We are a public grid operator, and our staff still walk round outdoor high-voltage substations to read gauges and look for hot joints.
We invite designs for a wheeled inspection robot that does these rounds unattended. All bids face the same yard tests.

1. Quantity: 150 robots a year.
2. Size: at most 950 mm long, 600 mm wide and 1,150 mm high in any position of its cameras. Mass: at most 100 kg.
3. Patrol at 1 m/s on level road for 5 hours per charge, proven at a mean draw of 250 W from a 48 V supply.
4. Roads slope up to 15 degrees. It must turn about on a path 1.4 m wide. We will lay no tracks or markers.
5. It stops within 0.4 m, also downhill. It stands on the slope without power. Contact ahead or astern stops it. It needs an emergency stop to ISO 13850.
6. It carries up to 5 kg of sensors, among them a zoom camera and a thermal imager, with lenses at least 800 mm above the road. They aim in any direction without unwinding and from 25 degrees below level to 80 above. A half turn takes at most 4 s, and aim repeats within 0.2 degrees.
7. It charges by itself at our posts. Their floating socket is centred 271 mm above the road, takes a nose 74 mm wide and 46 high, and has three contacts at 22 mm pitch on its upper side. The nose must reach 40 mm past the robot's tail.
8. It works outdoors all year: splashing from any side (IPX4), skin at 60 °C in the sun, and a clear camera picture in rain.
9. It sends pictures over our 2.4 GHz network.
10. Computer and radio come out without removing the outer body. Wearing parts are standard sizes from more than one supplier.
11. The maker is a small machine builder. Moulds for long runs are out, and two fitters assemble with hand tools.

## Design

**Two driven wheels, and casters behind them**

I start with the slope. At the 100 kg limit, 15 degrees ask 100 × 9.81 × sin 15° = 254 N. On 300 mm wheels that is 19 Nm for each of two driven wheels. A 200 W, 3,000 rpm servo motor gives 0.64 Nm, and through 40:1 at 88 % that makes 22 Nm. The wheel then turns at 75 rpm, or 1.18 m/s.

Four fixed driven wheels would climb well but scrub when they turn. With a 464 mm wheelbase, a 466 mm track and a grip of 0.7, turning on the spot asks about 18 Nm of every wheel, or 36 a side, which one of these drives gives only for moments. A middle axle with casters at both ends turns freely, but on uneven road the casters can lift the driven wheels, so it needs suspension. I put the driven wheels forward and two bought swivel casters behind. Four wheels with no springs can still rock on bad road, though a lightly loaded caster lifts first.

The price is braking, because nothing stops the nose from dipping. With all 5 kg of sensors I estimate 95 kg, centred 120 mm behind the axle and 365 high. The casters lift at 95 × 9.81 × 120/365 × 0.15/2 = 23 Nm a wheel, and at 22 on a 15 degree descent. I limit braking and reversing to 20 Nm. The holding brakes give about the same, 0.5 Nm × 40. At 15 degrees that is 2 Nm from tipping and 2 from rolling away, so it needs stronger brakes and sprung nose wheels, sizes to be worked out. The nose wheels must hang just clear of level road, or they take grip from the driven ones. The controller reads the slope and allows 1.05 m/s down 5 degrees, 0.6 down 10 and 0.2 down 15.

Two straight gear motors don't fit end to end in the 270 mm between the axle blocks, since each motor alone is 130 long. Right-angle reducers let the motors point forward. Each 42CrMo4 axle runs in two 6205 bearings, 30 mm between centres. A wheel carries about 340 N, 48.5 mm outside the outer bearing, which bends the 25 mm seat to about 11 MPa. The 16 mm end in the reducer is the weaker section. Taken as 13 mm round because of its key seat, it sees 104 MPa at the 45 Nm peak.

**A low battery under a tall head**

The frame is a 10 mm aluminium base plate, four posts and an 8 mm deck. The 16.5 kg battery hangs through an opening in the base plate, so its middle is only 244 mm above the road. It holds 48 × 30 = 1,440 Wh. It goes in from below on a folded pan, which means a battery change needs stands.

The head stands on a tube bolted to the deck. Five kilograms of sensors, 144 mm from the tilt axis, ask 7.1 Nm. I allow 7 kg for case, arms and pods at 110 mm, another 7.6 Nm. A belt or spur drive would need a brake to hold that. I use a 2:1 belt and a single-start worm on 60 teeth. Its lead angle is atan(1/16) = 3.6 degrees, so it locks in grease. At tilt's 600 rpm a size 17 stepper pulls about 0.43 Nm, and 0.43 × 120 × 0.42 gives 22 Nm at the axis. I rate it at 17.5.

Pan uses the same drive. Its worst load is 12 kg, 137 mm off its axis, on 15 degrees: 4 Nm against 8 rated. With the head looking up, two 6907 bearings 26 mm apart take about 620 N each. A slip ring lets pan turn endlessly, and the tilt cable runs through the hollow shaft. Ring encoders read both outputs. The mesh has 0.04 mm of play at a 30 mm radius, which is 0.08 degrees.

A small wiper swings through 166 degrees, across the zoom camera's window, the lamp's and the thermal imager's. With 100 degrees it would not reach the last, whose germanium has a hard carbon coat to bear the blade.

The robot finds its way by a laser scanner. In the nose it would sit low, behind whatever is parked there. I put it in a tail tower, 784 mm up, looking aft so that the head never stands in its view. It therefore sees nothing ahead. Four ultrasonic sensors watch the front, and two line sensors see the road 700 mm ahead of the axle. Anyone they miss is hit at full speed, so the nose needs an outdoor safety-rated laser scanner that stops the drives. Its place and its field of view are to be worked out. The model below lacks this scanner, the stronger brakes, the sprung nose wheels, the catalogue wheels, the base plate's rubber lips, the plug's thicker foam strip and the battery heater asked for here; all of them stop its release. The tower stands so far aft that the head's rear corner passes it with 25 mm to spare. A gap of 8, as with the tower 17 mm further forward, can crush a finger.

**A plastic skin that grows**

At 150 a year a large injection mould is out, and a folded metal body would need many seams. I rotomould the shell in HDPE with a 6 mm wall, rounded corners and all openings routed afterwards. HDPE grows about 0.15 mm per metre and degree. From the pedestal to the tail, 486 mm, a 40 degree rise gives 2.9 mm. So the shell is screwed down round the pedestal only, and is left about 3 mm of freedom elsewhere. At the tail that is too little, since the moulding's length also scatters by about 0.5 %, here 2.4 mm, which makes 5.3 in all. So the flange round the charging plug leaves it 6, over a foam strip 20 wide. Foam seals take up this movement and the moulding's scatter, with two exceptions. At the base plate's ends a strip 10 thick lies in a gap of 7, which can open to 12.3 at the tail and 10.2 at the nose. Rubber lips that bend against the shell must replace it, sizes to be worked out. Under the plug's flange, heat moves the opening 341 × 0.15 × 0.04 = 2 mm down, so a gap of 4 opens to the strip's full 6, and the strip must be thicker. Hatches and nose panel carry collars that seal on the routed edge, so the foam doesn't push the sheet outward.

The other processes follow the quantity. Brackets, pans and panels are laser-cut, and folded or rolled where they bend. Wheels, pan-tilt housing and camera case are sand-cast in A356 and machined only where other pieces fit. Tower trim, pods and the tail's recess are printed in ASA. Shafts and hubs are turned, and the worms are also hardened and ground. Motors, reducers, bearings, casters, cameras and radios are bought.

**Touching things, and the charging post**

Each bumper bar slides 6 mm on two rods and works two switches. That stroke is enough only at a creep: from 0.1 m/s, with 10 ms for the drives to react, the robot needs 3 mm to stop on the level, and a bar has 3.5 left when its switches trip. Down 15 degrees it would need 20 and the bar would bottom, so beyond 3 degrees the controller lowers the creep to 0.02 m/s. At 15 degrees that needs 2, even at 100 kg. Within 0.6 m of anything that the ultrasonic sensors see, the robot slows to this creep. It never reverses faster, and it turns on the spot at 10 degrees a second, so a half turn takes 18 s. The sides and the head have no contact switches, so torque limits that keep them from crushing anyone have to be worked out. The bars are 540 wide, because at 452 they would leave the tyres' outer 36 mm bare.

The plug is an acetal block, 74 × 46, pushed 100 mm by a bought actuator. The block grows about 0.3 mm in width over 40 degrees, and its guide leaves 0.5 in all. Its three blades lie in sealed seats on the upper face.

The stop button opens a two-channel relay. This cuts the head's motors and the plug at once and commands the drives to stop. After 0.6 s it drops the drive supply and the brakes fall. Most cables run inside the body. Those of the drive motors, bumpers and low sensors go on under the base plate, through grommets.

Assembly starts with both drives, the casters and the plug on the base plate, then electrics, deck and shell. The head is built on a bench and bolted from below, through the nose and the battery's opening, so taking it off means taking out the battery. Computer, switch, radio and safety relay sit on a drawer. With the left hatch off, two more screws out and the plugs off, it slides out through the opening.

**Against the brief**

- Size: met. 860 mm long, 542 wide with the head sideways and looking up, 1,016 high at the worst tilt.
- Mass: about 91 kg, 95 with full sensors, by estimate. The changes still asked for must fit in the 5 kg left. To be weighed.
- Speed and run: met with a new, warm battery, 1.18 m/s and 1,440/250 = 5.8 h. Five hours take 87 % of its charge; what age and frost leave has to be worked out.
- Slope: the torque is there. Climbing 15 degrees needs a grip of about 0.5 at the driven wheels, because weight moves to the casters. To be tested on wet road.
- Turning: met, a 1.25 m circle.
- No tracks or markers: none are needed by the scanner, but it sees only aft. Finding the way is to be tested.
- Stopping: 0.33 m at worst, down 5 degrees, or 0.36 at 100 kg, with 50 ms to react. The margin before the casters lift is thin, so this is to be tested with the sprung nose wheels on.
- Standing without power: the brakes give 20 Nm against 18 needed, or 19 at 100 kg, too little to spare without the stronger ones. The tyres' grip is to be tested, as for climbing.
- Contact and emergency stop: both provided. Response and conformity to be tested.
- Sensor load, aim and height: met, except that the tower hides part of the view astern and below level, where the robot itself must turn aside. Whether that will do is to be asked of the buyer. 14.7 Nm against 17.5, -30 to +90 degrees, lenses at 891 mm, or 803 at the lowest tilt. A half turn takes 3 s plus ramps, for which 1 s is left; even 20 kg at 0.27 m would ask only 1.5 Nm for that.
- Repeat of aim: 0.08 degrees from the mesh. The whole head is to be tested.
- Charging: met in reach, 47 mm past the bumper. Docking to be tested.
- Splash and heat: missed until rubber lips at the base plate's ends and a thicker strip round the plug replace the foam, which can part from the shell in the heat. Then to be tested, above all where the shell meets the flange at the tail. For frost the battery needs a heater, size to be worked out, since its cells must not be charged below 0 °C.
- Picture in rain: provided for both cameras by the wiper. Clearness is to be tested, above all the thermal imager's.
- Network: provided by a 2.4 GHz bridge with two aerials. Range to be tested.
- Repair access: met, a drawer 174 mm wide through an opening of 270.
- Standard wearing parts: met for bearings, shaft seals and belts. Missed for the tyres, which are bonded to our own wheels, for the worms and for the plug's contact blades and rubber wiper. Catalogue wheels must replace ours, and the axle ends that suit their hubs are to be worked out; would the buyer accept the rest made to drawing by any shop? Second suppliers for the battery, the slip ring, the worm wheels, the air filters and the window wiper's blade are still to be found.
- Quantity and assembly: no long-run mould is needed. Fitting time for two people with hand tools is to be tested; clinched nuts must come pressed in.

design.py (build123d, millimetres) builds the pieces and their assembly, and ends with product, the parts list, where each made piece names the folder of its shop programs. Its other words: bodies: what moves as one, the first standing still; joins: how the copies of a body hold; joints: a tree, each at 0 in the pose drawn; stops: copies that meet at the end of a range; couples: gears, screws, belts and cables; rolls: how it runs on the floor; springs: their two ends; cables: drawn only; order: each copy with the way it comes from, and how far; show: about six seconds of the product at work; along: threaded on before the wire is fixed; yearly: how many are made in a year; spec: the ratings, loads, sizes and flows of such a product; drives: what moves each axis; tools: tool points with their payload; unit: two parts of one bought reducer or screw; tolerances: datums, sizes and fits that matter, by piece. Part 1 of 5:

FILE: design.py
"""Substation inspection robot: two drive wheels, two casters, a pan-tilt camera head and a scanner tower.
x is to the robot's right, y forward, z up; the origin is on the ground under the middle of the drive axle."""
import functools
import math

from build123d import *


def grid(dx, dy, x=0, y=0):
    return [(x + i * dx / 2, y + j * dy / 2) for j in (-1, 1) for i in (-1, 1)]


def circle(d, count, start=0, x=0, y=0):
    return [(x + d / 2 * math.cos(a), y + d / 2 * math.sin(a)) for a in (math.radians(start + 360 * k / count) for k in range(count))]


def pairs(*spots):
    return [(side * x, y) for x, y in spots for side in SIDES]


PAN, TILT, WHEEL_TURN = -72, 17, 6
SIDES = (-1, 1)  # left, right

# Threads: pitch, core hole, clearance hole
PITCH = {2.5: 0.45, 3: 0.5, 4: 0.7, 5: 0.8, 6: 1.0, 8: 1.25}
CORE = {2.5: 2.05, 3: 2.5, 4: 3.3, 5: 4.2, 6: 5.0, 8: 6.8}
CLEAR = {2.5: 2.9, 3: 3.4, 4: 4.5, 5: 5.5, 6: 6.6, 8: 9.0}
CLINCH_HOLE = 5.4  # drilled for self-clinching nuts, studs and standoffs, which lock as the sheet flows into their undercut
SEAT, SLIP = 0.01, 0.03  # k6 on bearing seats; play of hubs and spigots

# Wheels and drives; stations are measured along the axle from the centre line
TYRE_D, TYRE_W, WHEEL_X, RIM_D, RIM_SEAT, RIM_W = 300, 58, 233, 220, 208, 50
AXLE_Z, SPOKES, TREAD_BLOCKS, WHEEL_PARTING = TYRE_D / 2, 5, 48, 13
HUB_BACK, HUB_FLOOR, HUB_FACE, HUB_BORE, HUB_SCREWS = -14, 16, 30, 22, circle(64, 4, 45)
BLOCK_IN, BLOCK_OUT, BLOCK_W, BLOCK_H = 135, 195, 108, 80
AXLE_BEARINGS, AXLE_STUB, REDUCER_KEY, WHEEL_KEY, AXLE_KEY_L = (147, 177), 105, 121, 233.5, 25
FLANGE_HOLES, BLOCK_BOLTS, BLOCK_DOWELS = circle(70, 4, 45), grid(34, 84, 165), [(165, -42), (165, 42)]  # 60 servo flange
MOTOR_X, MOTOR_FACE, MOTOR_L, MOTOR_PLUG = 45, 42, 130, 58
CASTER_X, CASTER_Y, CASTER_D, CASTER_TRAIL, CASTER_TOP, CASTER_HOLES = 146, -424, 150, 40, 190, grid(60, 80)
BACK_TORQUE = 20  # Nm a wheel: all that a drive gives to brake or to reverse, so that the casters stay down on any slope to 15 degrees

# Frame
BASE_Z, BASE_T, BASE_HALF, BASE_FRONT, BASE_REAR = 190, 10, 195, 237, -511
BASE_TOP = BASE_Z + BASE_T
DECK_TOP, DECK_T, POSTS, POST_D = 497, 8, pairs((105, 25), (105, -330)), 30
BATTERY, BATTERY_Y, BELLY_Z, GUARD_Z, PAN_T = (280, 210, 205), -175, 138, 110, 3
BATTERY_PAD, BATTERY_GAP, LOOM_X, LOOM_ZS, DECK_CLIP = 4, 4, 154, (300, 270), (-36, -356)
BELLY_SCREWS, GUARD_SCREWS, STRAP_SCREWS = grid(332, 150, 0, BATTERY_Y), pairs((147, 78), (147, 218)), pairs((162, BATTERY_Y))
WELL_T, WELL_HALF, WELL_R, WELL_TOP, WELL_TONGUE, WELL_SCREWS, WELL_TIE = 3, 182.5, 193, 484, 86, (-160, -65, 65, 160), 116
FAN_HOLES, FAN_GRIP, SHELL_SEAL, STRIP = grid(82.5, 82.5), 13, 10, 6  # foam: 10 squeezed to 7 against the shell, 6 to 4 elsewhere
FILTER, FILTER_TAB, FILTER_WINDOW, FILTER_SLOT, FILTER_RIDGE, FILTER_HOLDER = (86, 72, 7), (68, 20), (76, 62), 5, 0.8, (92, 92, 9)
WAY_D, MOTOR_WAYS, NOSE_WAYS, TAIL_WAYS = 24, pairs((MOTOR_X, MOTOR_FACE + MOTOR_PLUG)), pairs((92, 205)), pairs((80, -350))
DRAIN_D, DRAINS = 12, [(0, 100), (0, -385)]
DOWEL_SLIP = 0.03  # a dowel is tight in one piece; the other's hole is reamed so much larger
DIAMOND_HEAD, DIAMOND_LAND = 8, 1  # the second pin of a pair bears on two lands only, so the holes' distance may stray by 0.1
DIAMOND_TIGHT = 0.02  # its shank is ground to r6 and pressed into an H7 hole
PIN_POSITION = 0.05  # the zone in which the jig or the machine holds each hole of such a pair
EDGE_BREAK = 0.3  # on cut edges that a hand meets

# Electrics. Units on the base plate: place, and case size; each has a screw 7 beyond both ends
DRIVE_SPOTS, DRIVE_CASE = pairs((134, 116)), (66, 96, 34)
CONVERTER_SPOT, CONVERTER_CASE = (0, -12), (64, 110, 32)
CONTACTOR_SPOT, CONTACTOR_CASE = (-45, 55), (40, 56, 52)
IMU_SPOT, IMU_CASE = (45, 55), (36, 40, 22)
BOARD, BOARD_Y, BOARD_LIFT, BOARD_T, BOARD_HOLES = (150, 90), 175, 8, 1.6, grid(140, 80)
BOARD_PLUGS = {name: (18 * (k - 3), y) for y, row in ((-36, ("left drive", "contactor", "supply", "battery", "imu", "computer", "right drive")),
                                                      (36, ("key", "lamp", "sonar", "fan", "plug", "bumpers", "ground"))) for k, name in enumerate(row)} | {
    "stop": (54, 0), "tail sonar": (-54, -14)}
TRAY_Z, TRAY_Y, TRAY, TRAY_T, TRAY_RIM, TRAY_EAR, ISOLATOR_H, ISOLATORS = 368, -208, (330, 184), 2, 32, 40, 15, pairs((113, -103), (68, -313))
DRAWER_W, DRAWER_T, DRAWER_LIP, DRAWER_SCREWS, DRAWER_STUDS = 174, 3, (110, 20), pairs((40, -12)), [(150, TRAY_Y + side * 68) for side in SIDES]
COMPUTER_SPOT, COMPUTER_CASE, SWITCH_SPOT, RADIO_SPOT, MODULE_CASE = (-68, TRAY_Y), (180, 130, 55), (66, TRAY_Y + 42), (66, TRAY_Y - 42), (76, 80, 28)
RELAY_SPOT, RELAY_CASE, JUNCTION_SPOT, JUNCTION_CASE = (134, TRAY_Y), (100, 44, 30), (0, 28), (30, 90, 20)

# Shell
WALL, HALF_W, EDGE_R, ROOF_Z, NOSE_Y, TAIL_Y, MOULD_FLOOR = 6, 208, 20, 535, 250, -524, 110
KNEE, BROW = (NOSE_Y, 292, 70), (92, ROOF_Z, 45)
PROFILE = [(NOSE_Y, MOULD_FLOOR, 25), KNEE, BROW, (-262, ROOF_Z, 60), (TAIL_Y, 345, 28), (TAIL_Y, MOULD_FLOOR, 25)]
SKIRT_FRONT, SKIRT_REAR = 153, 188
UNDER_SKIRT = [(300, 0), (300, SKIRT_FRONT), (-283, SKIRT_FRONT, 6), (-303, SKIRT_REAR, 22), (-600, SKIRT_REAR), (-600, 0)]
ARCH_X, ARCH_R, ARCH_LIP, ARCH_ROOT = 262, 156, 166, 178
STEP_Z, STEP_CORNER = DECK_TOP + WALL, (148, -491)
PAN_Y, BOSS_Z, SHELL_SCREWS = -38, 557, circle(190, 4, 45, 0, -38)
HATCH = [(-56, 510, 28), (-262, 510, 45), (-497, 326, 20), (-497, 230, 20), (-238, 230, 35), (-56, 372, 50)]
HATCH_SCREWS = [(-76, 489), (-252, 489), (-83, 388), (-252, 252), (-477, 313), (-477, 252)]
HATCH_OPENING, HATCH_OPENING_R = [(-90, 487), (-236, 487), (-463, 309), (-463, 264), (-250, 264), (-90, 389)], 20
PANEL_T, GASKET_GAP, GRIP, HATCH_GRIP = 2, 1, (98, 44), (-166, 454)
SHELL_HOLE, TOWER_HOLE, PANEL_HOLE, PANEL_WASHER, HATCH_GAP, RECESS_GAP, RECESS_LIFT, RECESS_FOAM = 9.5, 18, 6.5, 0.8, 1.5, 4, 6, 20
GRILLE, GRILLE_D, GRILLE_SLOTS, GRILLE_PITCH = (20, 418), 104, 11, 9
NOSE = Plane((0, *KNEE[:2]), (-1, 0, 0), (0, BROW[1] - KNEE[1], KNEE[0] - BROW[0]))  # the slope; its y runs uphill
NOSE_HALF, NOSE_TOP, NOSE_FOOT, NOSE_OPENING, NOSE_OPENING_AT = 168, 250, 228, (296, 210), (0, 131)
COLLAR_GAP, COLLAR_W, COLLAR_T = 4, 6, 10
NOSE_SCREWS, CHIN_SCREWS, SONARS, NOSE_GRIP = pairs((156, 236)), pairs((150, 243)), grid(238, 150, 0, 130), (0, 176)
FRONT_LENSES, REAR_LENSES = pairs((166, 181)), pairs((154, 245))
LAMP, LAMP_Z, ANTENNAS, NOSE_ANTENNA = (-150, 74), 545, pairs((142, -364)), (183, 270)
LAMP_SPIGOT, LAMP_HOLE, LAMP_SCREWS, LAMP_SEAL = 21, 21, pairs((13, -8)), 1.5
LAMP_SKIRT, LAMP_RING, LAMP_GROOVE, LAMP_FOAM = 24, (50, 38), 3.6, 5
FLAP, FLAP_SIZE, FLAP_PIN, SOCKET_WELL, SOCKET_SCREWS, SOCKETS = (202, 236), (46, 96), (-4.5, 26), (36, 64), (-40, 43), (-13, 17)
FLAP_SWING, SOCKET_LEDGE, SOCKET_REBATE, SOCKET_FOAM = 182, 4.5, 3, 5
STOP_AT, STOP_HOLE = (155, -210), 22.5  # 22 mm mushroom button to ISO 13850, in the open on the roof
GUARD_HALF, SKID, SKID_T, SKID_SCREWS = 129, [(150, 160, 3), (150, 76, 3), (187, 76, 10), (212, 110, 10), (212, 160, 3)], 8, [(160, 150), (202, 150)]
# Each ground sensor looks out under the bumper; its fan meets the road 700 ahead of the axle, across the tracks of tyre and caster
GROUND_EYE, GROUND_DIP, GROUND_CASE, GROUND_LEAD, GROUND_SENSOR_SCREWS = (208, 123), 14, (48, 16, 16), (-24, 0), [(-8, 0), (-40, 0)]
TAIL_SONAR_AT, TAIL_SONAR_SPLAY, TAIL_SONAR_DROP, SONAR_EAR, SONAR_BRACKET_T = (38, 18), 30, 18, (30, 33), 2  # from the rear bumper's guide
RECESS, RECESS_Z, RECESS_SCREWS = (176, 98), 269, pairs((56, 232), (56, 284))

# Bumpers; y is measured from the bar's outer face
BAR_HALF, BAR_DEPTH, BAR_H, BAR_RETURN, HOOP_HALF, HOOP_W, HOOP_T = 270, 34, 32, 86, 134, 24, 20
FRONT_BAR, REAR_BAR, FRONT_HOOP, REAR_HOOP, HOOP_Y = (292, 115), (-568, 172), 88, 142, -13
ROD_X, ROD_Z, SPRING_L, GUIDE_L, GUIDE_H, BUMPER_TRAVEL = 88, 8, 22, 98, 20, 6
GUIDE_SCREWS, BUMPER_SWITCHES_AT, GUIDE_HALF, GUIDE_WEB, ROD_SLOT, ROD_LAND = pairs((60, -12), (60, -52)), pairs((32, 0)), 103, 38, 15, 8

# Charging plug
PLUG_Y, PLUG_Z, CARRIER, PLUG_STROKE, RAM_PIN, ROD_BORE = -515, 271, (74, 160, 46), 100, 20, 21
PLUG_GUIDE, PLUG_GUIDE_Y, PLUG_PLAY, PLUG_SIDE_PLAY, PLUG_LEAD_IN, PLUG_WIPER = (130, 60), -478, 0.15, 0.25, 4, (86, 58, 2)
PLUG_CAP_SCREWS, PLUG_FOOT_SCREWS = grid(92, 36), pairs((36, 18))
BLADE, BLADE_XS, BLADE_Y, BLADE_SUNK, BLADE_SCREWS = (14, 90, 3), (-22, 0, 22), 53, 0.2, [(0, 14), (0, 30)]
CABLE_BAY, BAY_DEPTH, SOLDER_WELL, LEAD_BORE = PLUG_STROKE + 14, 8.5, (8, 9, 4), 4.5
LEAD_DEPTH = CABLE_BAY - BLADE_Y - BLADE[1] / 2 + 4
ROD_PIVOT_Y, ROD_FOOT_SCREWS = -300, grid(72, 16)

# Tower; heights are measured from its foot's floor
TOWER_Y, TOWER_Z, TOWER_HALF, TOWER_FRONT, TOWER_BACK, TOWER_H, TOWER_T, TOWER_BEVEL = -400, 524, 75, 63, -60, 294, 2, 15
TOWER_BOLTS, TOWER_WAY, SEAM = grid(116, 64, 0, -6), 44, [(TOWER_BACK, 200), (16, TOWER_H)]
VISOR_R, VISOR_Y, VISOR_CHIN, SLOT_Z, SLOT_H, SLOT_END, LOUVRES = 85, -23, 144, 260, 48, -30, (52, 73, 94)
VISOR_SCREWS, BRACKET_SCREWS, CAP_SCREW_ZS = [(-48, 56), (-48, 108)], [(33, 192), (33, 265)], (174, 281)
TOWER_PANEL = (60, 2)
TOWER_SEAL, SUMP, TOWER_DRAIN, TOWER_DRAIN_X = 4, [(-52, -7), (60, -5)], (8, 5), 22
SCANNER_BACK, SCANNER_HOLES = 21, grid(70, 36, 0, 202)

# Pedestal and pan axis; heights are from the ground
CAP_TOP, CAP_T, CAP_R, CAP_H, CAP_LEAN, CAP_BEND, RISER_BORE = 592, 2, 129, 26, 5, 14, 70
RING_H, FOOT_D, FOOT_TOP, NECK_D, NECK_TOP = 11, 120, 612, 60, 631
FOOT_BOLTS, SPINDLE_SCREWS, SLIP_RING_SCREWS = circle(95, 4, 45), circle(38, 4, 45), circle(54, 2)
RISER_BOLTS, RISER_DOWELS, SPINDLE_DOWEL = circle(95, 3, 30), circle(95, 2), [(0, 19)]
SPINDLE_Z, SPINDLE_TOP, PAN_BEARINGS, PAN_WORM_Z, PAN_SHIM, CABLE_BORE = 626, 733, (647, 673), 706, 0.3, 11
HUB_D, HUB_NECK, HUB_Z, HUB_TOP, PAN_BEARING_W, PAN_HUB_SCREWS, PAN_ENCODER_SCREWS = 72, 65, 637, 684, 10, circle(82, 4, 45), circle(60, 3, 90)

# Pan housing and tilt axis
HOUSING_HALF, HOUSING_Z, HOUSING_TOP, HOUSING_WALL, HOUSING_BACK, COVER_WALL = 84, 638, 808, 5, -48, 4
RIM_FOOT, RIM_HEAD, TILT_Y, TILT_Z = 58, 14, -12, 758
FRONT_RIM = Plane((0, RIM_FOOT, HOUSING_Z), (-1, 0, 0), (0, HOUSING_TOP - HOUSING_Z, RIM_FOOT - RIM_HEAD))
REAR_RIM = Plane((0, HOUSING_BACK, HOUSING_Z), (1, 0, 0), (0, -1, 0))
FRONT_SCREWS, REAR_SCREWS, COVER_LUG, COVER_GASKET, COVER_GAP = pairs((73, 10), (73, 165)), pairs((73, 9.5), (73, 159)), 4, 1.5, 1.2
NAMEPLATE, NAMEPLATE_Z, HOUSING_BLANKS = (95, 40), 690, [(-38, 666), (-38, 710)]
CARTRIDGE_IN, CARTRIDGE_D, TILT_SHIM, CARTRIDGE_SCREWS, TILT_ENCODER_SCREWS = 68, 52, 0.3, circle(60, 3, 90), circle(47, 3, 30)
HEAD_BOARD, HEAD_BOARD_AT, HEAD_BOARD_HOLES, BOARD_PLATE_T, HEAD_BOARD_LIFT = (84, 90), (-24, 716), grid(76, 82), 3, 4
HEAD_PLUGS = {"head": (-22.5, 37), "head supply": (4.5, 37), "tilt encoder": (26, 37), "tilt": (-20, -37), "pan encoder": (0, -37), "pan": (20, -37)}
TONGUE_X, TONGUE_TIP, TONGUE_Z, TONGUE_W, TONGUE_BEND, TIE_HOLE, TIE_SPAN = -17, 2, 739, 10, 4, 4, 5.5  # holds the slip ring's lead

# Worm drives, the same on pan and tilt. z runs along the worm, x toward the housing's wall
MODULE, TEETH, WORM_D, WORM_L, FACE_W, GEAR_HUB, BACKLASH = 1, 60, 16, 24, 10, 12, 0.04
CENTRES = (MODULE * TEETH + WORM_D) / 2
SHIM, GEAR_KEY_L, STEPPER_L = 0.5, 20, 60
WORM_BLOCK, WORM_BLOCK_FAR, WORM_BLOCK_H, WORM_WALL = 30, -38.5, 29, HOUSING_HALF - HOUSING_WALL - SHIM - CENTRES
WORM_BEARINGS, WORM_BEARING_W, WORM_BEARING_D, WORM_SEAT, WORM_STEP = (-36, 23), 7, 22, 8 + SEAT / 2, 11  # the step clears the tilt bearing's cartridge
STEPPER_AT, NEMA_HOLES, MOTOR_PLATE_SCREWS, WALL_SCREWS = (16.5, -37), grid(31, 31), [(-10.5, 10.5), (10.5, -10.5), (32, 0)], (-12, 12)
PULLEY_Z, PULLEY_TEETH = 34, (40, 20)
WALL_DOWELS, BOARD_PLATE_SCREWS = [(-7, -24), (-7, 24)], [(19, 0), (33, 0)]  # for the pan drive; both drives share one block

# Head; the origin is on the tilt axis
ARM_IN, ARM_T, ARM_TOP, ARM_SCREW, CRADLE_T, SHAFT_HALF, ARM_KEY_SEAT = 88, 12, 64, (0, 26), 4, 100, 96.5
CRADLE_RELIEF = (156, 40, 8)  # clears the rear cover's shoulders as the head looks up
ARM_TOP_SCREWS = pairs((33, 45))
ARM = [(-50, ARM_TOP), (-31, -35, 28), (31, -35, 28), (50, ARM_TOP)]
ARM_BOLTS, CASE_SCREWS, HEAD_WAY = grid(2 * ARM_IN + ARM_T, 76), grid(140, 165, 0, 8), (-93, 14)
CASE_Z, CASE_WALL, CASE_RIM, FACE_Y, CASE_HALF, CASE_TOP, CROWN_R = ARM_TOP + CRADLE_T, 4.5, 127, 140, 118, 199, 497
CASE_TAPER, CASE_LEAN, CASE_FALL, CASE_BLANKS = 3, 2.5, 2, [(-63, -35), (-270, -30)]
# The case's mouth as (wall, depth): a step for the screws and, behind it, the O-ring's bore. The groove: root, start and width
MOUTH, SPIGOT_PLAY, FACE_GROOVE = ((3.7, 10), (4.5, 18)), 0.15, (6, 12, 2.7)
CASE_SIDE = Plane((CASE_HALF, FACE_Y, 190), (math.tan(math.radians(CASE_TAPER)), 1, 0), (1, -math.tan(math.radians(CASE_TAPER)), -math.tan(math.radians(CASE_LEAN))))
HOOD_GAP, HOOD_T, HOOD_ENDS, HOOD_SCREW_YS, HOOD_SCREW_ANGLE, HOOD_CROWN, FACE_SCREWS = 3, 1.5, (-298, 17), (-18, -268), 7, 8, pairs((24, 122), (70, 122))
POD_X, POD_Z, POD_D, POD_FRONT, POD_WAY, BEZEL_SCREWS = 163, 127, 75, 52, (-137, -64), circle(63, 4, 45)
POD_BLOCK, POD_BLOCK_AT, POD_SCREWS, POD_BOLT_Z, POD_GRIP = (18, 32, 50), (-160, -64), [(0, -9.5), (0, 9.5)], 44, 7.5
VENT_HOLES = [(-68 + 5 * k, -104) for k in range(7)]
LENS_X, LENS_Z, LENS_D, SPOT_Z, SPOT_D, WIPER_Z, PANE_T, WIPER_PARK, WIPER_SWING = 58, 133, 54, 160, 34, 93, 3, -7, 166
MASK_T, MASK_GAP = 2, 0.6  # the mask lies flush with the panes on an elastic bond, with room to grow at every edge
WIPER_LIFT, WIPER_ROOT, WIPER_REACH, WIPER_L, WIPER_SADDLE, WIPER_LEAF, LEAF_SCREWS = 3, (28, 7), 68, 56, 7.5, (6, 0.4), [(-13, 0), (-22, 0)]
LEAF_FREE = 8  # degrees: the leaf is bent so much further than it sits, and presses the blade on with 1 N
SLED_Z, CAMERA_Y, CAMERA_HOLES, SERVER_Y, WIPER_SCREWS = CASE_Z + CASE_WALL + 25 + 3, 55, [(0, -30), (0, 30)], -50, pairs((13, 91))
SLED_PILLARS = pairs((70, 8))  # these two hold the sled while the case is off its cradle

STAND = (Align.CENTER, Align.CENTER, Align.MIN)
CUT = Mode.SUBTRACT


# ---------------------------------------------------------------- sketches and features


def outline(points, inset=0):
    """A face through corners (x, y) or (x, y, radius), drawn in by inset."""
    sense = math.copysign(1, sum(a[0] * b[1] - a[1] * b[0] for a, b in zip(points, points[1:] + points[:1])))
    corners = []
    for a, b, c in zip(points[-1:] + points[:-1], points, points[1:] + points[:1]):
        u, v = ((Vector(q[:2]) - Vector(p[:2])).normalized() for p, q in ((a, b), (b, c)))
        shift = Vector(-u.Y - v.Y, u.X + v.X) * (sense * inset / (1 + u.dot(v)))
        corners.append((Vector(b[:2]) + shift, b[2] - inset * sense * math.copysign(1, u.cross(v).Z) if len(b) > 2 else 0))
    face = Face(Wire.make_polygon([p for p, _ in corners]))
    for point, radius in corners:
        if radius > 0:
            face = face.fillet_2d(radius, [face.vertices().sort_by_distance(point)[0]])
    return face if face.normal_at().Z > 0 else -face


def oblong(w, h, r=0, at=(0, 0)):
    return outline([(at[0] + i * w / 2, at[1] + j * h / 2, r) for i, j in ((-1, -1), (1, -1), (1, 1), (-1, 1))])


def folded(line, t, r=None):
    """The section of a sheet that lies to the left of the line, with bends of inner radius r."""
    ways = [(Vector(b) - Vector(a)).normalized() for a, b in zip(line, line[1:])]
    near, far, r = [], [], r or t
    for point, u, v in zip(line, ways[:1] + ways, ways + ways[-1:]):
        other, bend = Vector(point) + Vector(-u.Y - v.Y, u.X + v.X) * (t / (1 + u.dot(v))), u.cross(v).Z
        near.append((*point, (r + t * (bend > 0)) * (abs(bend) > 1e-6)))
        far.append((other.X, other.Y, (r + t * (bend < 0)) * (abs(bend) > 1e-6)))
    return outline(near + far[::-1])


def sheet_section(a, b, t, run, rise):
    """A sheet seen edge on, from a to b; its corners are broken by run along it and by rise across it."""
    corners = [(a + run, 0), (b - run, 0), (b, rise), (b, t - rise), (b - run, t), (a + run, t), (a, t - rise), (a, rise)]
    return outline(list(dict.fromkeys(corners)))


def mirrored(half):
    """A line from left to right, given its right half."""
    return [(-p[0], *p[1:]) for p in half[::-1]] + half


def level(z, up=1):
    return Plane((0, 0, z), (up, 0, 0), (0, 0, up))


def flank(x, side=1):
    """The plane at side * x that faces outward; its x runs forward on the right, aft on the left."""
    return Plane((side * x, 0, 0), (0, side, 0), (side, 0, 0))


def front(y):
    return Plane((0, y, 0), (-1, 0, 0), (0, 1, 0))


def rear(y):
    return Plane((0, y, 0), (1, 0, 0), (0, -1, 0))


def on(plane, spots=((0, 0),)):
    return [Location(plane) * Pos(*spot) for spot in spots]


def sideways(spots, side):
    return [(side * y, z) for y, z in spots]


def prism(sketch, z0, z1, plane=Plane.XY, mode=Mode.ADD):
    return extrude(plane.offset(z0) * sketch, amount=z1 - z0, dir=plane.z_dir, mode=mode)


def rod(d, z0, z1, plane=Plane.XY, spots=((0, 0),), mode=Mode.ADD):
    with Locations(*on(plane.offset(z0), spots)):
        Cylinder(d / 2, z1 - z0, align=STAND, mode=mode)


def turned(profile, mode=Mode.ADD):
    """Corners (radius, z), revolved about Z."""
    return revolve(Plane.XZ * outline(profile), Axis.Z, mode=mode)


def drill(plane, spots, d, depth):
    rod(d, -depth, 0, plane, spots, CUT)


def tap(plane, spots, size, depth):
    """A blind thread; its core hole goes 2.5 pitches deeper."""
    drill(plane, spots, CORE[size], depth + 2.5 * PITCH[size])
    drill(plane, spots, size, depth)


def countersink(plane, spots, size, depth):
    """For ISO 10642."""
    drill(plane, spots, CLEAR[size], depth)
    with Locations(*on(plane.offset(-1.12 * size), spots)):
        Cone(0, 1.12 * size, 1.12 * size, align=STAND, mode=CUT)


def slot(length, width, at=(0, 0), angle=0):
    end, r = (length - width) / 2, width / 2
    edges = [Edge.make_line((-end, -r), (end, -r)), Edge.make_three_point_arc((end, -r), (end + r, 0), (end, r)),
             Edge.make_line((end, r), (-end, r)), Edge.make_three_point_arc((-end, r), (-end - r, 0), (-end, -r))]
    return Pos(*at) * Rot(0, 0, angle) * Face(Wire(edges))


def key_seat(d, z, length, width, depth, side=1):
    """DIN 6885 seat in a shaft along Z, on its +X or -X side."""
    prism(slot(length, width, (0, z), 90), d / 2 - depth, d, flank(0, side), CUT)


def keyway(width, to, z0, z1):
    prism(oblong(to, width, 0, (to / 2, 0)), z0, z1, mode=CUT)


def trim(planes, inset=0):
    """Keeps what lies behind each plane, given as (point, outward normal)."""
    for point, normal in planes:
        split(bisect_by=Plane(point, z_dir=normal).offset(-inset), keep=Keep.BOTTOM)


def both(point, normal):
    (x, y, z), (a, b, c) = point, normal
    return [((side * x, y, z), (side * a, b, c)) for side in SIDES]


def short_edges(part, length):
    return [e for e in part.edges().filter_by(GeomType.LINE) if abs(e.length - length) < 1e-3]


def break_rim(sheet, t, size):
    """Both edges of a sheet's outline and openings, but not of its round holes; a size of 0 leaves them as cut."""
    across = set(short_edges(sheet, t))
    cuts = [edges for edges in (f.outer_wire().edges() for f in sheet.faces()) if across & set(edges) and not any(e.is_closed for e in edges)]
    if size:
        chamfer([e for edges in cuts for e in edges if e not in across], size)


# ---------------------------------------------------------------- shell and what it carries


def tower_step(inset):
    with BuildPart() as step:
        prism(oblong(420, 300, 0, (0, -400)), 330, STEP_Z - inset)
        trim([((0, STEP_CORNER[1], STEP_Z), (0, -1, 0.08)), *both((*STEP_CORNER, STEP_Z), (1, -0.14, 0.1))], inset)
        fillet([e for e in step.edges() if e.center().Y < -260 and e.center().Z > 335], 12 - inset)
    return step.part


def wheel_arch(inset):
    flare = [(170, -inset), (170, 215), (HALF_W, 215), (HALF_W, ARCH_ROOT, 10), (ARCH_X, ARCH_LIP, 9), (ARCH_X, -inset)]
    with BuildPart() as arch:
        revolve(level(AXLE_Z) * outline(flare, inset), Axis((0, 0, AXLE_Z), (1, 0, 0)))
        trim([((0, 0, MOULD_FLOOR), (0, 0, -1))], inset)
        mirror(about=Plane.YZ)
    return arch.part


@functools.cache
def shell_body(inset=0):
    """The closed moulding; with inset, the room inside it."""
    with BuildPart() as body:
        prism(outline(PROFILE, inset), inset - HALF_W, HALF_W - inset, Plane.YZ)
        fillet(body.faces().filter_by(Plane.YZ).edges(), EDGE_R - inset)
        add(tower_step(inset))
        fillet(body.edges(Select.NEW), 5 + inset)
        boss = [(-inset, 490), (148, 490), (133, BOSS_Z, 10), (-inset, BOSS_Z)]
        revolve(rear(PAN_Y) * outline(boss, inset), Axis((0, PAN_Y, 0), (0, 0, 1)))
        fillet(body.edges(Select.NEW), 8 + inset)
        add(wheel_arch(inset))
    return body.part


def grille_slots():
    """Length and height of each slot of a round grille."""
    rises = [GRILLE_PITCH * (k - GRILLE_SLOTS // 2) for k in range(GRILLE_SLOTS)]
    return [(round(math.sqrt(GRILLE_D ** 2 - 4 * rise ** 2)), GRILLE[1] + rise) for rise in rises]


def lamp_screws():
    return [(LAMP[0] + x, LAMP[1] + y) for x, y in LAMP_SCREWS]


def socket_opening(grow=0):
    """As seen from the right, about the flap's middle."""
    return oblong(*[size + 2 * grow for size in SOCKET_WELL], 8 + grow, (0, 2))


def nose_opening(inset=0):
    return oblong(*[size - 2 * inset for size in NOSE_OPENING], 20 - inset, NOSE_OPENING_AT)


def recess_opening():
    return oblong(RECESS[0] + 2 * RECESS_GAP, RECESS[1] + 2 * RECESS_GAP, 8 + RECESS_GAP, (0, RECESS_Z))


def make_shell():
    with BuildPart() as shell:
        add(shell_body())
        add(shell_body(WALL), mode=CUT)
        prism(outline(UNDER_SKIRT), -300, 300, Plane.YZ, CUT)
        for side in SIDES:
            wall, seat = Plane.YZ.offset(side * HALF_W), flank(HALF_W - PANEL_T - GASKET_GAP, side)
            rod(2 * ARCH_R, -14, 60, flank(HALF_W, side), [(0, AXLE_Z)], CUT)
            prism(outline(HATCH, -HATCH_GAP), -PANEL_T - GASKET_GAP, PANEL_T + GASKET_GAP, wall, CUT)
            prism(hatch_opening(), -10, 10, wall, CUT)
            drill(seat, sideways(HATCH_SCREWS, side), 6, WALL)
            extrude([wall * slot(length, 4, (GRILLE[0], z)) for length, z in grille_slots()], 10, both=True, mode=CUT)
        prism(Pos(*FLAP) * socket_opening(), -10, 10, Plane.YZ.offset(-HALF_W), CUT)
        prism(Pos(*FLAP) * socket_opening(SOCKET_LEDGE), -1, SOCKET_REBATE, Plane.YZ.offset(-HALF_W), CUT)
        drill(flank(HALF_W, -1), [(-FLAP[0], FLAP[1] + z) for z in SOCKET_SCREWS], 2.2, 8)
        drill(flank(HALF_W), [NOSE_ANTENNA], 10.2, 8)
        prism(nose_opening(), -10, 2, NOSE, CUT)
        drill(NOSE, NOSE_SCREWS, 6, 8)
        drill(front(NOSE_Y), CHIN_SCREWS, 6, 8)
        drill(front(NOSE_Y), FRONT_LENSES, CLEAR[5], 8)
        drill(rear(TAIL_Y), REAR_LENSES, CLEAR[5], 8)
        prism(recess_opening(), -10, 2, rear(TAIL_Y), CUT)
        drill(level(BOSS_Z), [(0, PAN_Y)], FOOT_D + 10, 8)
        drill(level(BOSS_Z), SHELL_SCREWS, SHELL_HOLE, 8)
        drill(level(ROOF_Z), [STOP_AT], STOP_HOLE, 8)
        drill(level(ROOF_Z), [LAMP], LAMP_HOLE, 16)
        drill(level(ROOF_Z), lamp_screws(), 3.2, 8)
        drill(level(STEP_Z), [(x, y + TOWER_Y) for x, y in TOWER_BOLTS], TOWER_HOLE, 8)
        drill(level(STEP_Z), [(0, TOWER_Y)], TOWER_WAY, 8)
        drill(level(STEP_Z), ANTENNAS, 10.2, 8)
    return shell.part


def hatch_opening(inset=0):
    return outline([(y, z, HATCH_OPENING_R) for y, z in HATCH_OPENING], inset)


def make_hatch(broken=EDGE_BREAK):
    with BuildPart() as hatch:
        prism(outline(HATCH), 0, PANEL_T)
        drill(level(PANEL_T), HATCH_SCREWS, PANEL_HOLE, PANEL_T)
        prism(oblong(*GRIP, 6, HATCH_GRIP), 0, PANEL_T, mode=CUT)
        break_rim(hatch, PANEL_T, broken)
    return hatch.part


def make_hatch_collar():
    """Stiffens the hatch and reaches into the shell's opening. The foam round it seals on the routed edge, and does not bow the hatch between its screws."""
    with BuildPart() as collar:
        prism(hatch_opening(COLLAR_GAP), 0, COLLAR_T)
        prism(hatch_opening(COLLAR_GAP + COLLAR_W), 0, COLLAR_T, mode=CUT)
    return collar.part


def make_grip():
    """A flush pull: the fingers go in below and hook under its upper half."""
    w, h = GRIP
    with BuildPart() as grip:
        prism(oblong(w + 6, h + 6, 8), 0, 1)
        prism(oblong(w - 0.3, h - 0.3, 6), -16, 0)
        prism(oblong(w - 5, h - 5, 4), -14, -2, mode=CUT)
        prism(oblong(w - 5, h / 2 - 2.5, 4, (0, 1.25 - h / 4)), -8, 1, mode=CUT)
    return grip.part


def make_nose_panel(broken=EDGE_BREAK):
    skin = NOSE.offset(GASKET_GAP + PANEL_T)
    top = skin.from_local_coords((0, NOSE_TOP))
    y = NOSE_Y + GASKET_GAP + PANEL_T
    knee = KNEE[1] + (GASKET_GAP + PANEL_T) * math.tan(math.asin(NOSE.z_dir.Z) / 2)
    with BuildPart() as panel:
        prism(folded([(y, NOSE_FOOT), (y, knee), (top.Y, top.Z)], PANEL_T, KNEE[2] + GASKET_GAP), -NOSE_HALF, NOSE_HALF, Plane.YZ)
        fillet([e for e in short_edges(panel, PANEL_T) if not NOSE_FOOT + 1 < e.center().Z < top.Z - 5], 14)
        drill(skin, NOSE_SCREWS, PANEL_HOLE, PANEL_T)
        drill(front(y), CHIN_SCREWS, PANEL_HOLE, PANEL_T)
        drill(skin, SONARS, 36, PANEL_T)
        prism(oblong(*GRIP, 6, NOSE_GRIP), -PANEL_T, 0, skin, CUT)
        break_rim(panel, PANEL_T, broken)
    return panel.part


def make_nose_collar():
    """Stiffens the panel and reaches into the shell's opening. The foam round it seals on the routed edge, however the slope is warped."""
    with BuildPart() as collar:
        prism(nose_opening(COLLAR_GAP), 0, COLLAR_T)
        prism(nose_opening(COLLAR_GAP + COLLAR_W), 0, COLLAR_T, mode=CUT)
    return collar.part


def sonar_axis():
    """In the holder: the level line along which the sensor looks."""
    return Plane((0, 0, 0), (1, 0, 0), (0, -NOSE.z_dir.Z, NOSE.z_dir.Y))


def make_sonar_holder():
    with BuildPart() as holder:
        turned([(0, -6), (17.85, -6), (17.85, 0), (20.5, 0), (20.5, 0.8), (20.1, 1.2), (0, 1.2)])
        rod(26, -5, 11, sonar_axis())
        trim([((0, 0, -6), (0, 0, -1))])
        rod(20, -30, 11, sonar_axis(), mode=CUT)
        chamfer(holder.faces().sort_by(Axis.Z)[0].inner_wires()[0].edges(), 0.8)
    return holder.part


def under_roof(lift=0):
    """What lies under the roof, or under a skin so much above it, about the lamp."""
    with BuildPart() as roof:
        prism(Pos(-LAMP[1], -LAMP_Z) * outline(PROFILE, -lift), -40, 40, Plane.YZ)
    return roof.part


def lamp_ring(t, play=0):
    """A ring that lies on the roof and over the brow."""
    with BuildPart() as part:
        rod(LAMP_RING[0] + play, -LAMP_SKIRT, 0)
        rod(LAMP_RING[1] - play, -LAMP_SKIRT, 0, mode=CUT)
        add(under_roof(t), mode=Mode.INTERSECT)
        add(under_roof(), mode=CUT)
    return part.part


def make_lamp_base():
    """It bears on the roof on both sides of its foam ring, so the ring's squeeze is the groove's alone; hole and screws lie inside the ring."""
    with BuildPart() as base:
        turned([(0, -LAMP_SKIRT), (29, -LAMP_SKIRT), (26, -LAMP_SEAL, 1.5), (0, -LAMP_SEAL)])
        add(under_roof(), mode=CUT)
        add(lamp_ring(LAMP_GROOVE, 0.4), mode=CUT)
        rod(LAMP_HOLE - 0.4, -LAMP_SPIGOT, -5)
        drill(Plane.XY, [(0, 0)], 12.3, LAMP_SPIGOT)
        rod(2.3, ROOF_Z - LAMP_Z, -LAMP_SEAL - 1, spots=LAMP_SCREWS, mode=CUT)
    return base.part


def make_socket_box():
    """Lies on the shell's left flank, x = 0, and carries the flap's knuckles; the open flap lies back on their pad."""
    pin_y = FLAP_PIN[1]
    with BuildPart() as well:
        prism(oblong(*FLAP_SIZE, 10), -2, 0, Plane.YZ)
        prism(oblong(12, 66, 2, (pin_y, 0)), -2, 0, Plane.YZ)
        prism(socket_opening(-0.2), 0, 20, Plane.YZ)
        prism(socket_opening(-2.5), -2, 17, Plane.YZ, CUT)
        prism(oblong(4, 24, 0, (-FLAP_SIZE[0] / 2, 0)), -2, -1, Plane.YZ, CUT)  # a finger nail gets under the flap here
        for z in (-33, 24):
            prism(outline([(-2, pin_y - 2.6), (-7.1, pin_y - 2.6, 2.4), (-7.1, pin_y + 2.6, 2.4), (-2, pin_y + 2.6)]), z, z + 9)
        rod(2.5, -33, 33, spots=[FLAP_PIN], mode=CUT)
        drill(flank(20), [(0, z) for z in SOCKETS], 16.2, 3)
        drill(flank(2, -1), [(0, z) for z in SOCKET_SCREWS], 3.2, 2)
    return well.part


def make_socket_gasket():  # 5 foam, squeezed to 3 in a routed rebate
    with BuildPart() as gasket:
        prism(socket_opening(SOCKET_LEDGE - 0.1), 0, SOCKET_FOAM)
        prism(socket_opening(-0.2), 0, SOCKET_FOAM, mode=CUT)
    return gasket.part


def make_flap():
    """Its origin is on the hinge, which two spring pins keep stiff."""
    with BuildPart() as flap:
        prism(oblong(*FLAP_SIZE, 10, (-FLAP_PIN[1], 0)), -2.3, 2.5, Plane.YZ)
        fillet(flap.faces().sort_by(Axis.X)[0].edges(), 1.5)
        prism(oblong(4.6, 12.3, 2.2, (0, -3.85)), -23.6, 23.6)
        for side in SIDES:
            drill(level(side * 24, side), [(0, 0)], 2.5, 16)
        drill(flank(2.5), [(-FLAP_PIN[1], z) for z in SOCKET_SCREWS], 7, 2.8)
    return flap.part


def make_tail_recess():
    """Screwed to the plug guide; the shell slides on a foam strip round it."""
    w, h = RECESS
    depth, rim = PLUG_GUIDE_Y - PLUG_GUIDE[1] / 2 - TAIL_Y, RECESS_LIFT + 1.2
    with BuildPart() as recess:
        prism(oblong(w + 16, h + 16, 14), RECESS_LIFT, rim)
        prism(oblong(w, h, 8), -depth, RECESS_LIFT)
        loft([level(rim) * oblong(w - 4, h - 4, 7), level(-10) * oblong(w - 14, h - 10, 5)], mode=CUT)
        prism(oblong(CARRIER[0] + 1.5, CARRIER[2] + 1.5, 1, (0, PLUG_Z - RECESS_Z)), -depth, 0, mode=CUT)
        prism(oblong(PLUG_WIPER[0] + 0.4, PLUG_WIPER[1] + 0.4, 3, (0, PLUG_Z - RECESS_Z)), -depth, PLUG_WIPER[2] - depth, mode=CUT)
        drill(level(-10), [(x, z - RECESS_Z) for x, z in RECESS_SCREWS], CLEAR[4], depth)
    return recess.part


def make_plug_wiper():  # its lip is drawn 0.3 into the carrier, and 0.4 at the sides
    with BuildPart() as wiper:
        prism(oblong(*PLUG_WIPER[:2], 3), 0, PLUG_WIPER[2])
        prism(oblong(CARRIER[0] - 0.8, CARRIER[2] - 0.6), 0, PLUG_WIPER[2], mode=CUT)
    return wiper.part


# ---------------------------------------------------------------- frame


def feet_across(*units):
    return [(x + s * (case[1] / 2 + 7), y) for (x, y), case in units for s in SIDES]


def unit_screws():
    """Two screws for each electrical unit on the base plate: the drives lie along y, the others across."""
    along = [(x, y + s * (DRIVE_CASE[1] / 2 + 7)) for x, y in DRIVE_SPOTS for s in SIDES]
    return along + feet_across((CONVERTER_SPOT, CONVERTER_CASE), (CONTACTOR_SPOT, CONTACTOR_CASE), (IMU_SPOT, IMU_CASE))


def well_screws(z=0):
    """In the base plate's edge, whose underside is at z."""
    return [(y, z + BASE_T / 2) for y in WELL_SCREWS]


def block_bolts():
    return pairs(*BLOCK_BOLTS)


def caster_bolts():
    return pairs(*[(CASTER_X + x, CASTER_Y + y) for x, y in CASTER_HOLES])


def base_holes():
    """Clearance holes and threads of the base plate, by screw size."""
    guide_y = REAR_BAR[0] + BAR_DEPTH + SPRING_L
    clear = {8: POSTS + block_bolts(), 6: [(x, y + PLUG_GUIDE_Y) for x, y in PLUG_FOOT_SCREWS]}
    threads = {8: caster_bolts(), 6: BELLY_SCREWS + GUARD_SCREWS + STRAP_SCREWS + [(x, guide_y - y) for x, y in GUIDE_SCREWS],
               5: [(x, y + ROD_PIVOT_Y) for x, y in ROD_FOOT_SCREWS], 4: unit_screws(), 3: [(x, y + BOARD_Y) for x, y in BOARD_HOLES]}
    return clear, threads


def base_outline(grow=0):
    return oblong(2 * (BASE_HALF + grow), BASE_FRONT - BASE_REAR + 2 * grow, 7 + grow, (0, (BASE_FRONT + BASE_REAR) / 2))


def battery_opening(inset=0):
    return oblong(*[size + 2 * (BATTERY_GAP - inset) for size in BATTERY[:2]], 8 + BATTERY_GAP - inset, (0, BATTERY_Y))


def make_base_plate(broken=EDGE_BREAK):
    clear, threads = base_holes()
    with BuildPart() as plate:
        prism(base_outline(), 0, BASE_T)
        prism(battery_opening(), 0, BASE_T, mode=CUT)
        for side in SIDES:
            prism(oblong(2 * WELL_T, 2 * WELL_HALF + 0.4, 0, (side * BASE_HALF, 0)), 0, BASE_T, mode=CUT)
        break_rim(plate, BASE_T, broken)
        for side in SIDES:
            tap(flank(BASE_HALF - WELL_T, side), well_screws(), 4, 10)
        drill(level(BASE_T), MOTOR_WAYS + NOSE_WAYS + TAIL_WAYS, WAY_D, BASE_T)
        if broken:
            chamfer(plate.edges(Select.LAST).filter_by(GeomType.CIRCLE), broken)
        drill(level(BASE_T), DRAINS, DRAIN_D, BASE_T)
        drill(level(BASE_T), pairs(*BLOCK_DOWELS), 6 + DOWEL_SLIP, BASE_T)
        for size, spots in clear.items():
            drill(level(BASE_T), spots, CLEAR[size], BASE_T)
        for size, spots in threads.items():
            drill(level(BASE_T), spots, size, BASE_T)
    return plate.part


def hanging_pan(floor_z, half, y0, y1, screws):
    with BuildPart() as pan:
        line = mirrored([(half, floor_z), (half, BASE_Z - PAN_T), (half + 32, BASE_Z - PAN_T)])
        prism(folded(line, PAN_T), -y1, -y0, Plane.XZ)
        drill(level(BASE_Z), screws, CLEAR[6], PAN_T)
    return pan.part


def make_battery_pan(broken=EDGE_BREAK):
    with BuildPart() as pan:
        add(hanging_pan(BELLY_Z, BATTERY[0] / 2 + 8, BATTERY_Y - BATTERY[1] / 2, BATTERY_Y + BATTERY[1] / 2, BELLY_SCREWS))
        break_rim(pan, PAN_T, broken)
    return pan.part


def ground_sensor_seat(x, side=1):
    """At the sensor's window, so far from the centre line; its x runs along the line of sight."""
    dip = math.radians(GROUND_DIP)
    return Plane((side * x, *GROUND_EYE), (0, math.cos(dip), -math.sin(dip)), (side, 0, 0))


def make_motor_guard(broken=EDGE_BREAK):
    guide_y, floor = FRONT_BAR[0] - BAR_DEPTH - SPRING_L, level(GUARD_Z + PAN_T)
    with BuildPart() as guard:
        add(hanging_pan(GUARD_Z, GUARD_HALF, 58, guide_y, GUARD_SCREWS))
        drill(floor, [(x, y + guide_y) for x, y in GUIDE_SCREWS], 8.7, PAN_T)
        for at in pairs((MOTOR_X, MOTOR_FACE + MOTOR_L - 24)):  # a hand reaches the brakes' releases here
            prism(oblong(48, 44, 10, at), -PAN_T, 0, floor, CUT)
        break_rim(guard, PAN_T, broken)
        for side in SIDES:
            drill(ground_sensor_seat(GUARD_HALF, side), [GROUND_LEAD], 10, PAN_T)
            drill(ground_sensor_seat(GUARD_HALF, side), GROUND_SENSOR_SCREWS, CLEAR[4], PAN_T)
            drill(flank(GUARD_HALF, side), sideways(SKID_SCREWS, side), CLEAR[6], PAN_T)
    return guard.part


def make_skid():
    """Carries a ground sensor above the bumper's lower edge, and rides up on what passes under the bumper."""
    with BuildPart() as skid:
        prism(outline(SKID), 0, SKID_T, Plane.YZ)
        drill(ground_sensor_seat(SKID_T), [GROUND_LEAD], 10, SKID_T)
        drill(ground_sensor_seat(SKID_T), GROUND_SENSOR_SCREWS, CLEAR[4], SKID_T)
        drill(flank(SKID_T), SKID_SCREWS, 6, SKID_T)
    return skid.part


def strap_z():
    return BELLY_Z + PAN_T + BATTERY[2] + BATTERY_PAD


def make_battery_pad():  # 6 foam, squeezed to 4
    with BuildPart() as pad:
        prism(oblong(240, 34, 3), 0, 1.5 * BATTERY_PAD)
    return pad.part


def make_battery_strap():
    top, half = strap_z() - BASE_TOP, BATTERY[0] / 2 + 5
    with BuildPart() as strap:
        prism(folded(mirrored([(half, top), (half, 0), (half + 28, 0)]), 2), -18, 18, Plane.XZ)
        drill(level(2), [(x, 0) for x, _ in STRAP_SCREWS], CLEAR[6], 2)
    return strap.part


def well_outline(y0):
    """The wheel's arch, and a tongue from y0 forward that reaches up behind the grille."""
    with BuildSketch() as shape:
        with Locations((0, AXLE_Z)):
            Circle(WELL_R)
        add(oblong(WELL_TONGUE - y0, WELL_TOP - AXLE_Z, 10, ((WELL_TONGUE + y0) / 2, (WELL_TOP + AXLE_Z) / 2)))
        add(oblong(2 * WELL_HALF, WELL_TOP - BASE_Z, 0, (0, (WELL_TOP + BASE_Z) / 2)), mode=Mode.INTERSECT)
    return shape.sketch

def make_wheel_well():
    """The wall behind a wheel, from the base plate's edge to the deck; it carries the speaker or the fan. x = 0 is its outer face."""
    tie = WELL_TIE - BASE_HALF
    with BuildPart() as well:
        prism(well_outline(-WELL_TONGUE), -WELL_T, 0, Plane.YZ)
        prism(folded([(0, WELL_TOP - 1), (0, DECK_TOP + WELL_T), (tie - 9, DECK_TOP + WELL_T)], WELL_T), -15, 15, Plane.XZ)
        drill(level(DECK_TOP + WELL_T), [(tie, 0)], CLEAR[4], WELL_T)
        drill(Plane.YZ, well_screws(BASE_Z), CLEAR[4], WELL_T)
        prism(oblong(*FILTER_WINDOW, 8, (0, GRILLE[1])), -WELL_T, 0, Plane.YZ, CUT)
        drill(Plane.YZ, [(y, z + GRILLE[1]) for y, z in FAN_HOLES], 4, WELL_T)
    return well.part


def make_well_seal():
    """Between wheel well and shell: round the arch, and round a pocket behind the grille that drains into the arch."""
    half = GRILLE_D / 2 + 4
    with BuildPart() as seal:
        prism(well_outline(-half - 10), 0, SHELL_SEAL)
        rod(2 * (WELL_R - 17), 0, SHELL_SEAL, spots=[(0, AXLE_Z)], mode=CUT)
        prism(oblong(2 * half + GRILLE[0], 2 * half, 10, (GRILLE[0] / 2, GRILLE[1])), 0, SHELL_SEAL, mode=CUT)
        prism(oblong(8, GRILLE[1] - AXLE_Z, 0, (GRILLE[0], (GRILLE[1] + AXLE_Z) / 2)), 0, SHELL_SEAL, mode=CUT)
    return seal.part


def make_filter_holder():
    """Between a wheel well, z = 0, and its fan or speaker. The slot squeezes the filter's rim against the well, and opens aft, toward -x and the hatch;
    the rim rises again behind a ridge in its mouth."""
    (w, h, t), length, half = FILTER_HOLDER, FILTER[0] + 0.6, FILTER[1] / 2 + 0.3
    with BuildPart() as holder:
        prism(oblong(w, h, 5), -t, 0)
        ridge = [(-length / 2, -FILTER_SLOT), (-length / 2, FILTER_RIDGE - FILTER_SLOT), (2 - w / 2, FILTER_RIDGE - FILTER_SLOT), (-w / 2, -1 - FILTER_SLOT)]
        prism(outline([(length / 2, 0), (length / 2, -FILTER_SLOT), *ridge, (-w / 2, 0)]), -half, half, Plane.XZ, CUT)
        prism(oblong(*FILTER_WINDOW, 8), -t, 0, mode=CUT)
        drill(Plane.XY, FAN_HOLES, CLEAR[4], t)
    return holder.part


def make_post():
    length = DECK_TOP - DECK_T - BASE_TOP
    with BuildPart() as post:
        rod(POST_D, 0, length)
        for end in (level(length), level(0, -1)):
            tap(end, [(0, 0)], 8, 20)
    return post.part


def junction_screws():
    return feet_across((JUNCTION_SPOT, JUNCTION_CASE))


def deck_threads():
    return {6: SHELL_SCREWS + [(x, y + TOWER_Y) for x, y in TOWER_BOLTS], 5: ISOLATORS, 4: pairs((WELL_TIE, 0)) + junction_screws()}


def round_pan(spots):
    return [(x, y + PAN_Y) for x, y in spots]


def make_deck():
    with BuildPart() as deck:
        prism(oblong(250, 507, 16, (0, -208.5)), 0, DECK_T)
        prism(oblong(170, 170, 20, (0, -215)), 0, DECK_T, mode=CUT)
        drill(level(DECK_T), [(0, PAN_Y)], 66, DECK_T)
        drill(level(DECK_T), [(0, TOWER_Y)], TOWER_WAY, DECK_T)
        drill(level(DECK_T), round_pan(RISER_BOLTS), CLEAR[8], DECK_T)
        drill(level(DECK_T), round_pan(RISER_DOWELS), 6 + DOWEL_SLIP, DECK_T)
        countersink(level(DECK_T), POSTS, 8, DECK_T)
        for size, spots in deck_threads().items():
            drill(level(DECK_T), spots, size, DECK_T)
    return deck.part


def make_riser():
    height = CAP_TOP - CAP_T - DECK_TOP
    with BuildPart() as riser:
        rod(FOOT_D, 0, height)
        rod(RISER_BORE, 0, height, mode=CUT)
        for end, bolts in ((level(height), FOOT_BOLTS), (level(0, -1), RISER_BOLTS)):
            tap(end, bolts, 8, 20)
            drill(end, RISER_DOWELS, 6, 12)
    return riser.part


def case_holes(case, at=(0, 0)):
    """Two threads in the underside of a boxed unit."""
    return [(at[0] + s * (case[0] / 2 - 12), at[1] + s * (case[1] / 2 - 12)) for s in SIDES]


def module_screws():
    """Switch, radio and relay lie across the drawer."""
    across = (SWITCH_SPOT, MODULE_CASE), (RADIO_SPOT, MODULE_CASE), (RELAY_SPOT, RELAY_CASE)
    return case_holes(COMPUTER_CASE, COMPUTER_SPOT) + [(x + v, y - u) for (x, y), case in across for u, v in case_holes(case)]


def drawer_seat(out=0):
    """The outer face of the tray's lip, toward the left hatch; z = 0 is the tray's underside."""
    return Plane((-TRAY[0] / 2 - 3 * TRAY_T - out, TRAY_Y, 0), (0, -1, 0), (-1, 0, 0))


def make_tray():
    """A channel across the body that hangs from the deck by four ears; the drawer slides in it."""
    top, (length, width), t = DECK_TOP - DECK_T - ISOLATOR_H - TRAY_Z, TRAY, TRAY_T
    end, lip = length / 2, drawer_seat().origin.X + t
    with BuildPart() as tray:
        prism(Pos(TRAY_Y, 0) * folded(mirrored([(width / 2, 0), (width / 2, top - t), (width / 2 + 24, top - t)]), t), -end, end, Plane.YZ)
        for x, y in ISOLATORS[1::2]:
            inner, outer = x - TRAY_EAR / 2, x + TRAY_EAR / 2
            gaps = [mirrored([(inner, TRAY_RIM, 12), (inner, top)]), *[[(side * u, z) for u, z in ((outer, top), (outer, top - 12), (end, TRAY_RIM), (end, top))] for side in SIDES]]
            extrude([rear(y) * outline(gap) for gap in gaps], 20, both=True, mode=CUT)
        prism(folded([(lip, -DRAWER_LIP[1]), (lip, 0), (-end, 0)], t), -DRAWER_LIP[0] / 2, DRAWER_LIP[0] / 2, rear(TRAY_Y))
        prism(oblong(length - 60, width - 56, 12, (0, TRAY_Y)), 0, t, mode=CUT)
        drill(level(top), ISOLATORS, CLEAR[5], t)
        drill(level(t), DRAWER_STUDS, CLINCH_HOLE, t)
        drill(drawer_seat(), DRAWER_SCREWS, CLINCH_HOLE, t)
    return tray.part


def make_drawer():
    """Draws out through the left hatch with all that it carries. Its far end is forked under two studs, and its lip is screwed to the tray's."""
    end, lip, top = TRAY[0] / 2 - 3, drawer_seat().origin.X, TRAY_T + DRAWER_T
    with BuildPart() as drawer:
        prism(oblong(2 * end, DRAWER_W, 6, (0, TRAY_Y)), TRAY_T, top)
        prism(folded([(lip, -DRAWER_LIP[1]), (lip, TRAY_T), (-end, TRAY_T)], DRAWER_T), -DRAWER_LIP[0] / 2, DRAWER_LIP[0] / 2, rear(TRAY_Y))
        prism(oblong(130, 90, 12, COMPUTER_SPOT), TRAY_T, top, mode=CUT)
        for x, y in DRAWER_STUDS:
            prism(Pos(0, y) * outline([(end, -6), (end, 6), (end - 6, 2.7), (x - 4, 2.7, 2), (x - 4, -2.7, 2), (end - 6, -2.7)]), TRAY_T, top, mode=CUT)
        countersink(level(TRAY_T, -1), [(-x, y) for x, y in module_screws()], 4, DRAWER_T)
        drill(drawer_seat(DRAWER_T), DRAWER_SCREWS, CLEAR[4], DRAWER_T)
    return drawer.part


def circuit_board(size, holes):
    with BuildPart() as board:
        prism(oblong(*size), 0, BOARD_T)
        drill(level(BOARD_T), holes, 3.2, BOARD_T)
    return board.part


def make_chassis_board():
    return circuit_board(BOARD, BOARD_HOLES)


def make_head_board():
    return circuit_board(HEAD_BOARD, HEAD_BOARD_HOLES)


# ---------------------------------------------------------------- drives and wheels; z runs outward along the axle


def make_axle_block():  # seats for two 6205; pilot and holes for a 60 reducer
    w, h = BLOCK_W / 2, BLOCK_H / 2
    with BuildPart() as block:
        prism(outline([(-w, h), (-w, 0, 20), (-h + 4, -h, 14), (h - 4, -h, 14), (w, 0, 20), (w, h)]), BLOCK_IN, BLOCK_OUT)
        turned([(0, BLOCK_IN), (20, BLOCK_IN), (20, AXLE_BEARINGS[0]), (26, AXLE_BEARINGS[0]), (26, BLOCK_OUT - 0.8), (26.8, BLOCK_OUT), (0, BLOCK_OUT)], CUT)
        drill(level(BLOCK_OUT), FLANGE_HOLES, CLEAR[5], BLOCK_OUT - BLOCK_IN)
        tap(front(h), [(y, x) for x, y in BLOCK_BOLTS], 8, 18)
        drill(front(h), [(y, x) for x, y in BLOCK_DOWELS], 6, 12)
    return block.part


def make_axle():
    inner, collar, hub = AXLE_BEARINGS[0], AXLE_BEARINGS[1] + 15, WHEEL_X + HUB_BACK
    end, stub, seat, nose = WHEEL_X + HUB_FLOOR - 1, (16 - SLIP) / 2, (25 + SEAT) / 2, (HUB_BORE - SLIP) / 2
    with BuildPart() as axle:
        turned([(0, AXLE_STUB + 3.5), (2, AXLE_STUB), (stub - 1, AXLE_STUB), (stub, AXLE_STUB + 1), (stub, 138), (11.3, 138), (12.5, 139.2), (12.5, inner - 1), (11.3, inner - 1),
                (11.3, inner + 2), (seat, inner + 2), (seat, collar), (15, collar), (16, collar + 1), (16, hub - 1), (15, hub), (nose, hub), (nose, end - 1), (nose - 1, end), (0, end)])
        key_seat(16, REDUCER_KEY, AXLE_KEY_L, 5, 3)
        key_seat(HUB_BORE, WHEEL_KEY, AXLE_KEY_L, 6, 3.5)
        tap(level(end), [(0, 0)], 8, 18)
    return axle.part


def sleeve(outer, bore, length, edge=0.5):
    with BuildPart() as part:
        turned([(bore / 2, 0), (outer / 2 - edge, 0), (outer / 2, edge), (outer / 2, length - edge), (outer / 2 - edge, length), (bore / 2, length)])
    return part.part


def make_axle_spacer():
    return sleeve(32, 25.1, AXLE_BEARINGS[1] - AXLE_BEARINGS[0] - 15)


def make_axle_cap():  # holds the outer bearing and a 32 x 47 x 7 lip seal
    spigot = (52 - SLIP) / 2
    with BuildPart() as cap:
        turned([(20, -3), (spigot - 0.5, -3), (spigot, -2.5), (spigot, 0), (40, 0), (40, 8.5), (39.5, 9), (24, 9), (23.5, 8.5), (23.5, 2), (20, 2)])
        drill(level(9), FLANGE_HOLES, CLEAR[5], 9)
    return cap.part


def spoke_window(inset):
    """The opening between two spokes, which widen toward the rim."""
    half, r_hub, r_rim = math.pi / SPOKES, 43 + inset, 97.5 - inset
    at = lambda r, a: (r * math.cos(a), r * math.sin(a))
    a_hub, a_rim = half - math.asin((16 + inset) / r_hub), half - math.asin((23 + inset) / r_rim)
    edges = [Edge.make_three_point_arc(at(r_hub, a_hub), at(r_hub, 0), at(r_hub, -a_hub)), Edge.make_line(at(r_hub, -a_hub), at(r_rim, -a_rim)),
             Edge.make_three_point_arc(at(r_rim, -a_rim), at(r_rim, 0), at(r_rim, a_rim)), Edge.make_line(at(r_rim, a_rim), at(r_hub, a_hub))]
    face = Face(Wire(edges))
    return face.fillet_2d(5 - inset, face.vertices())
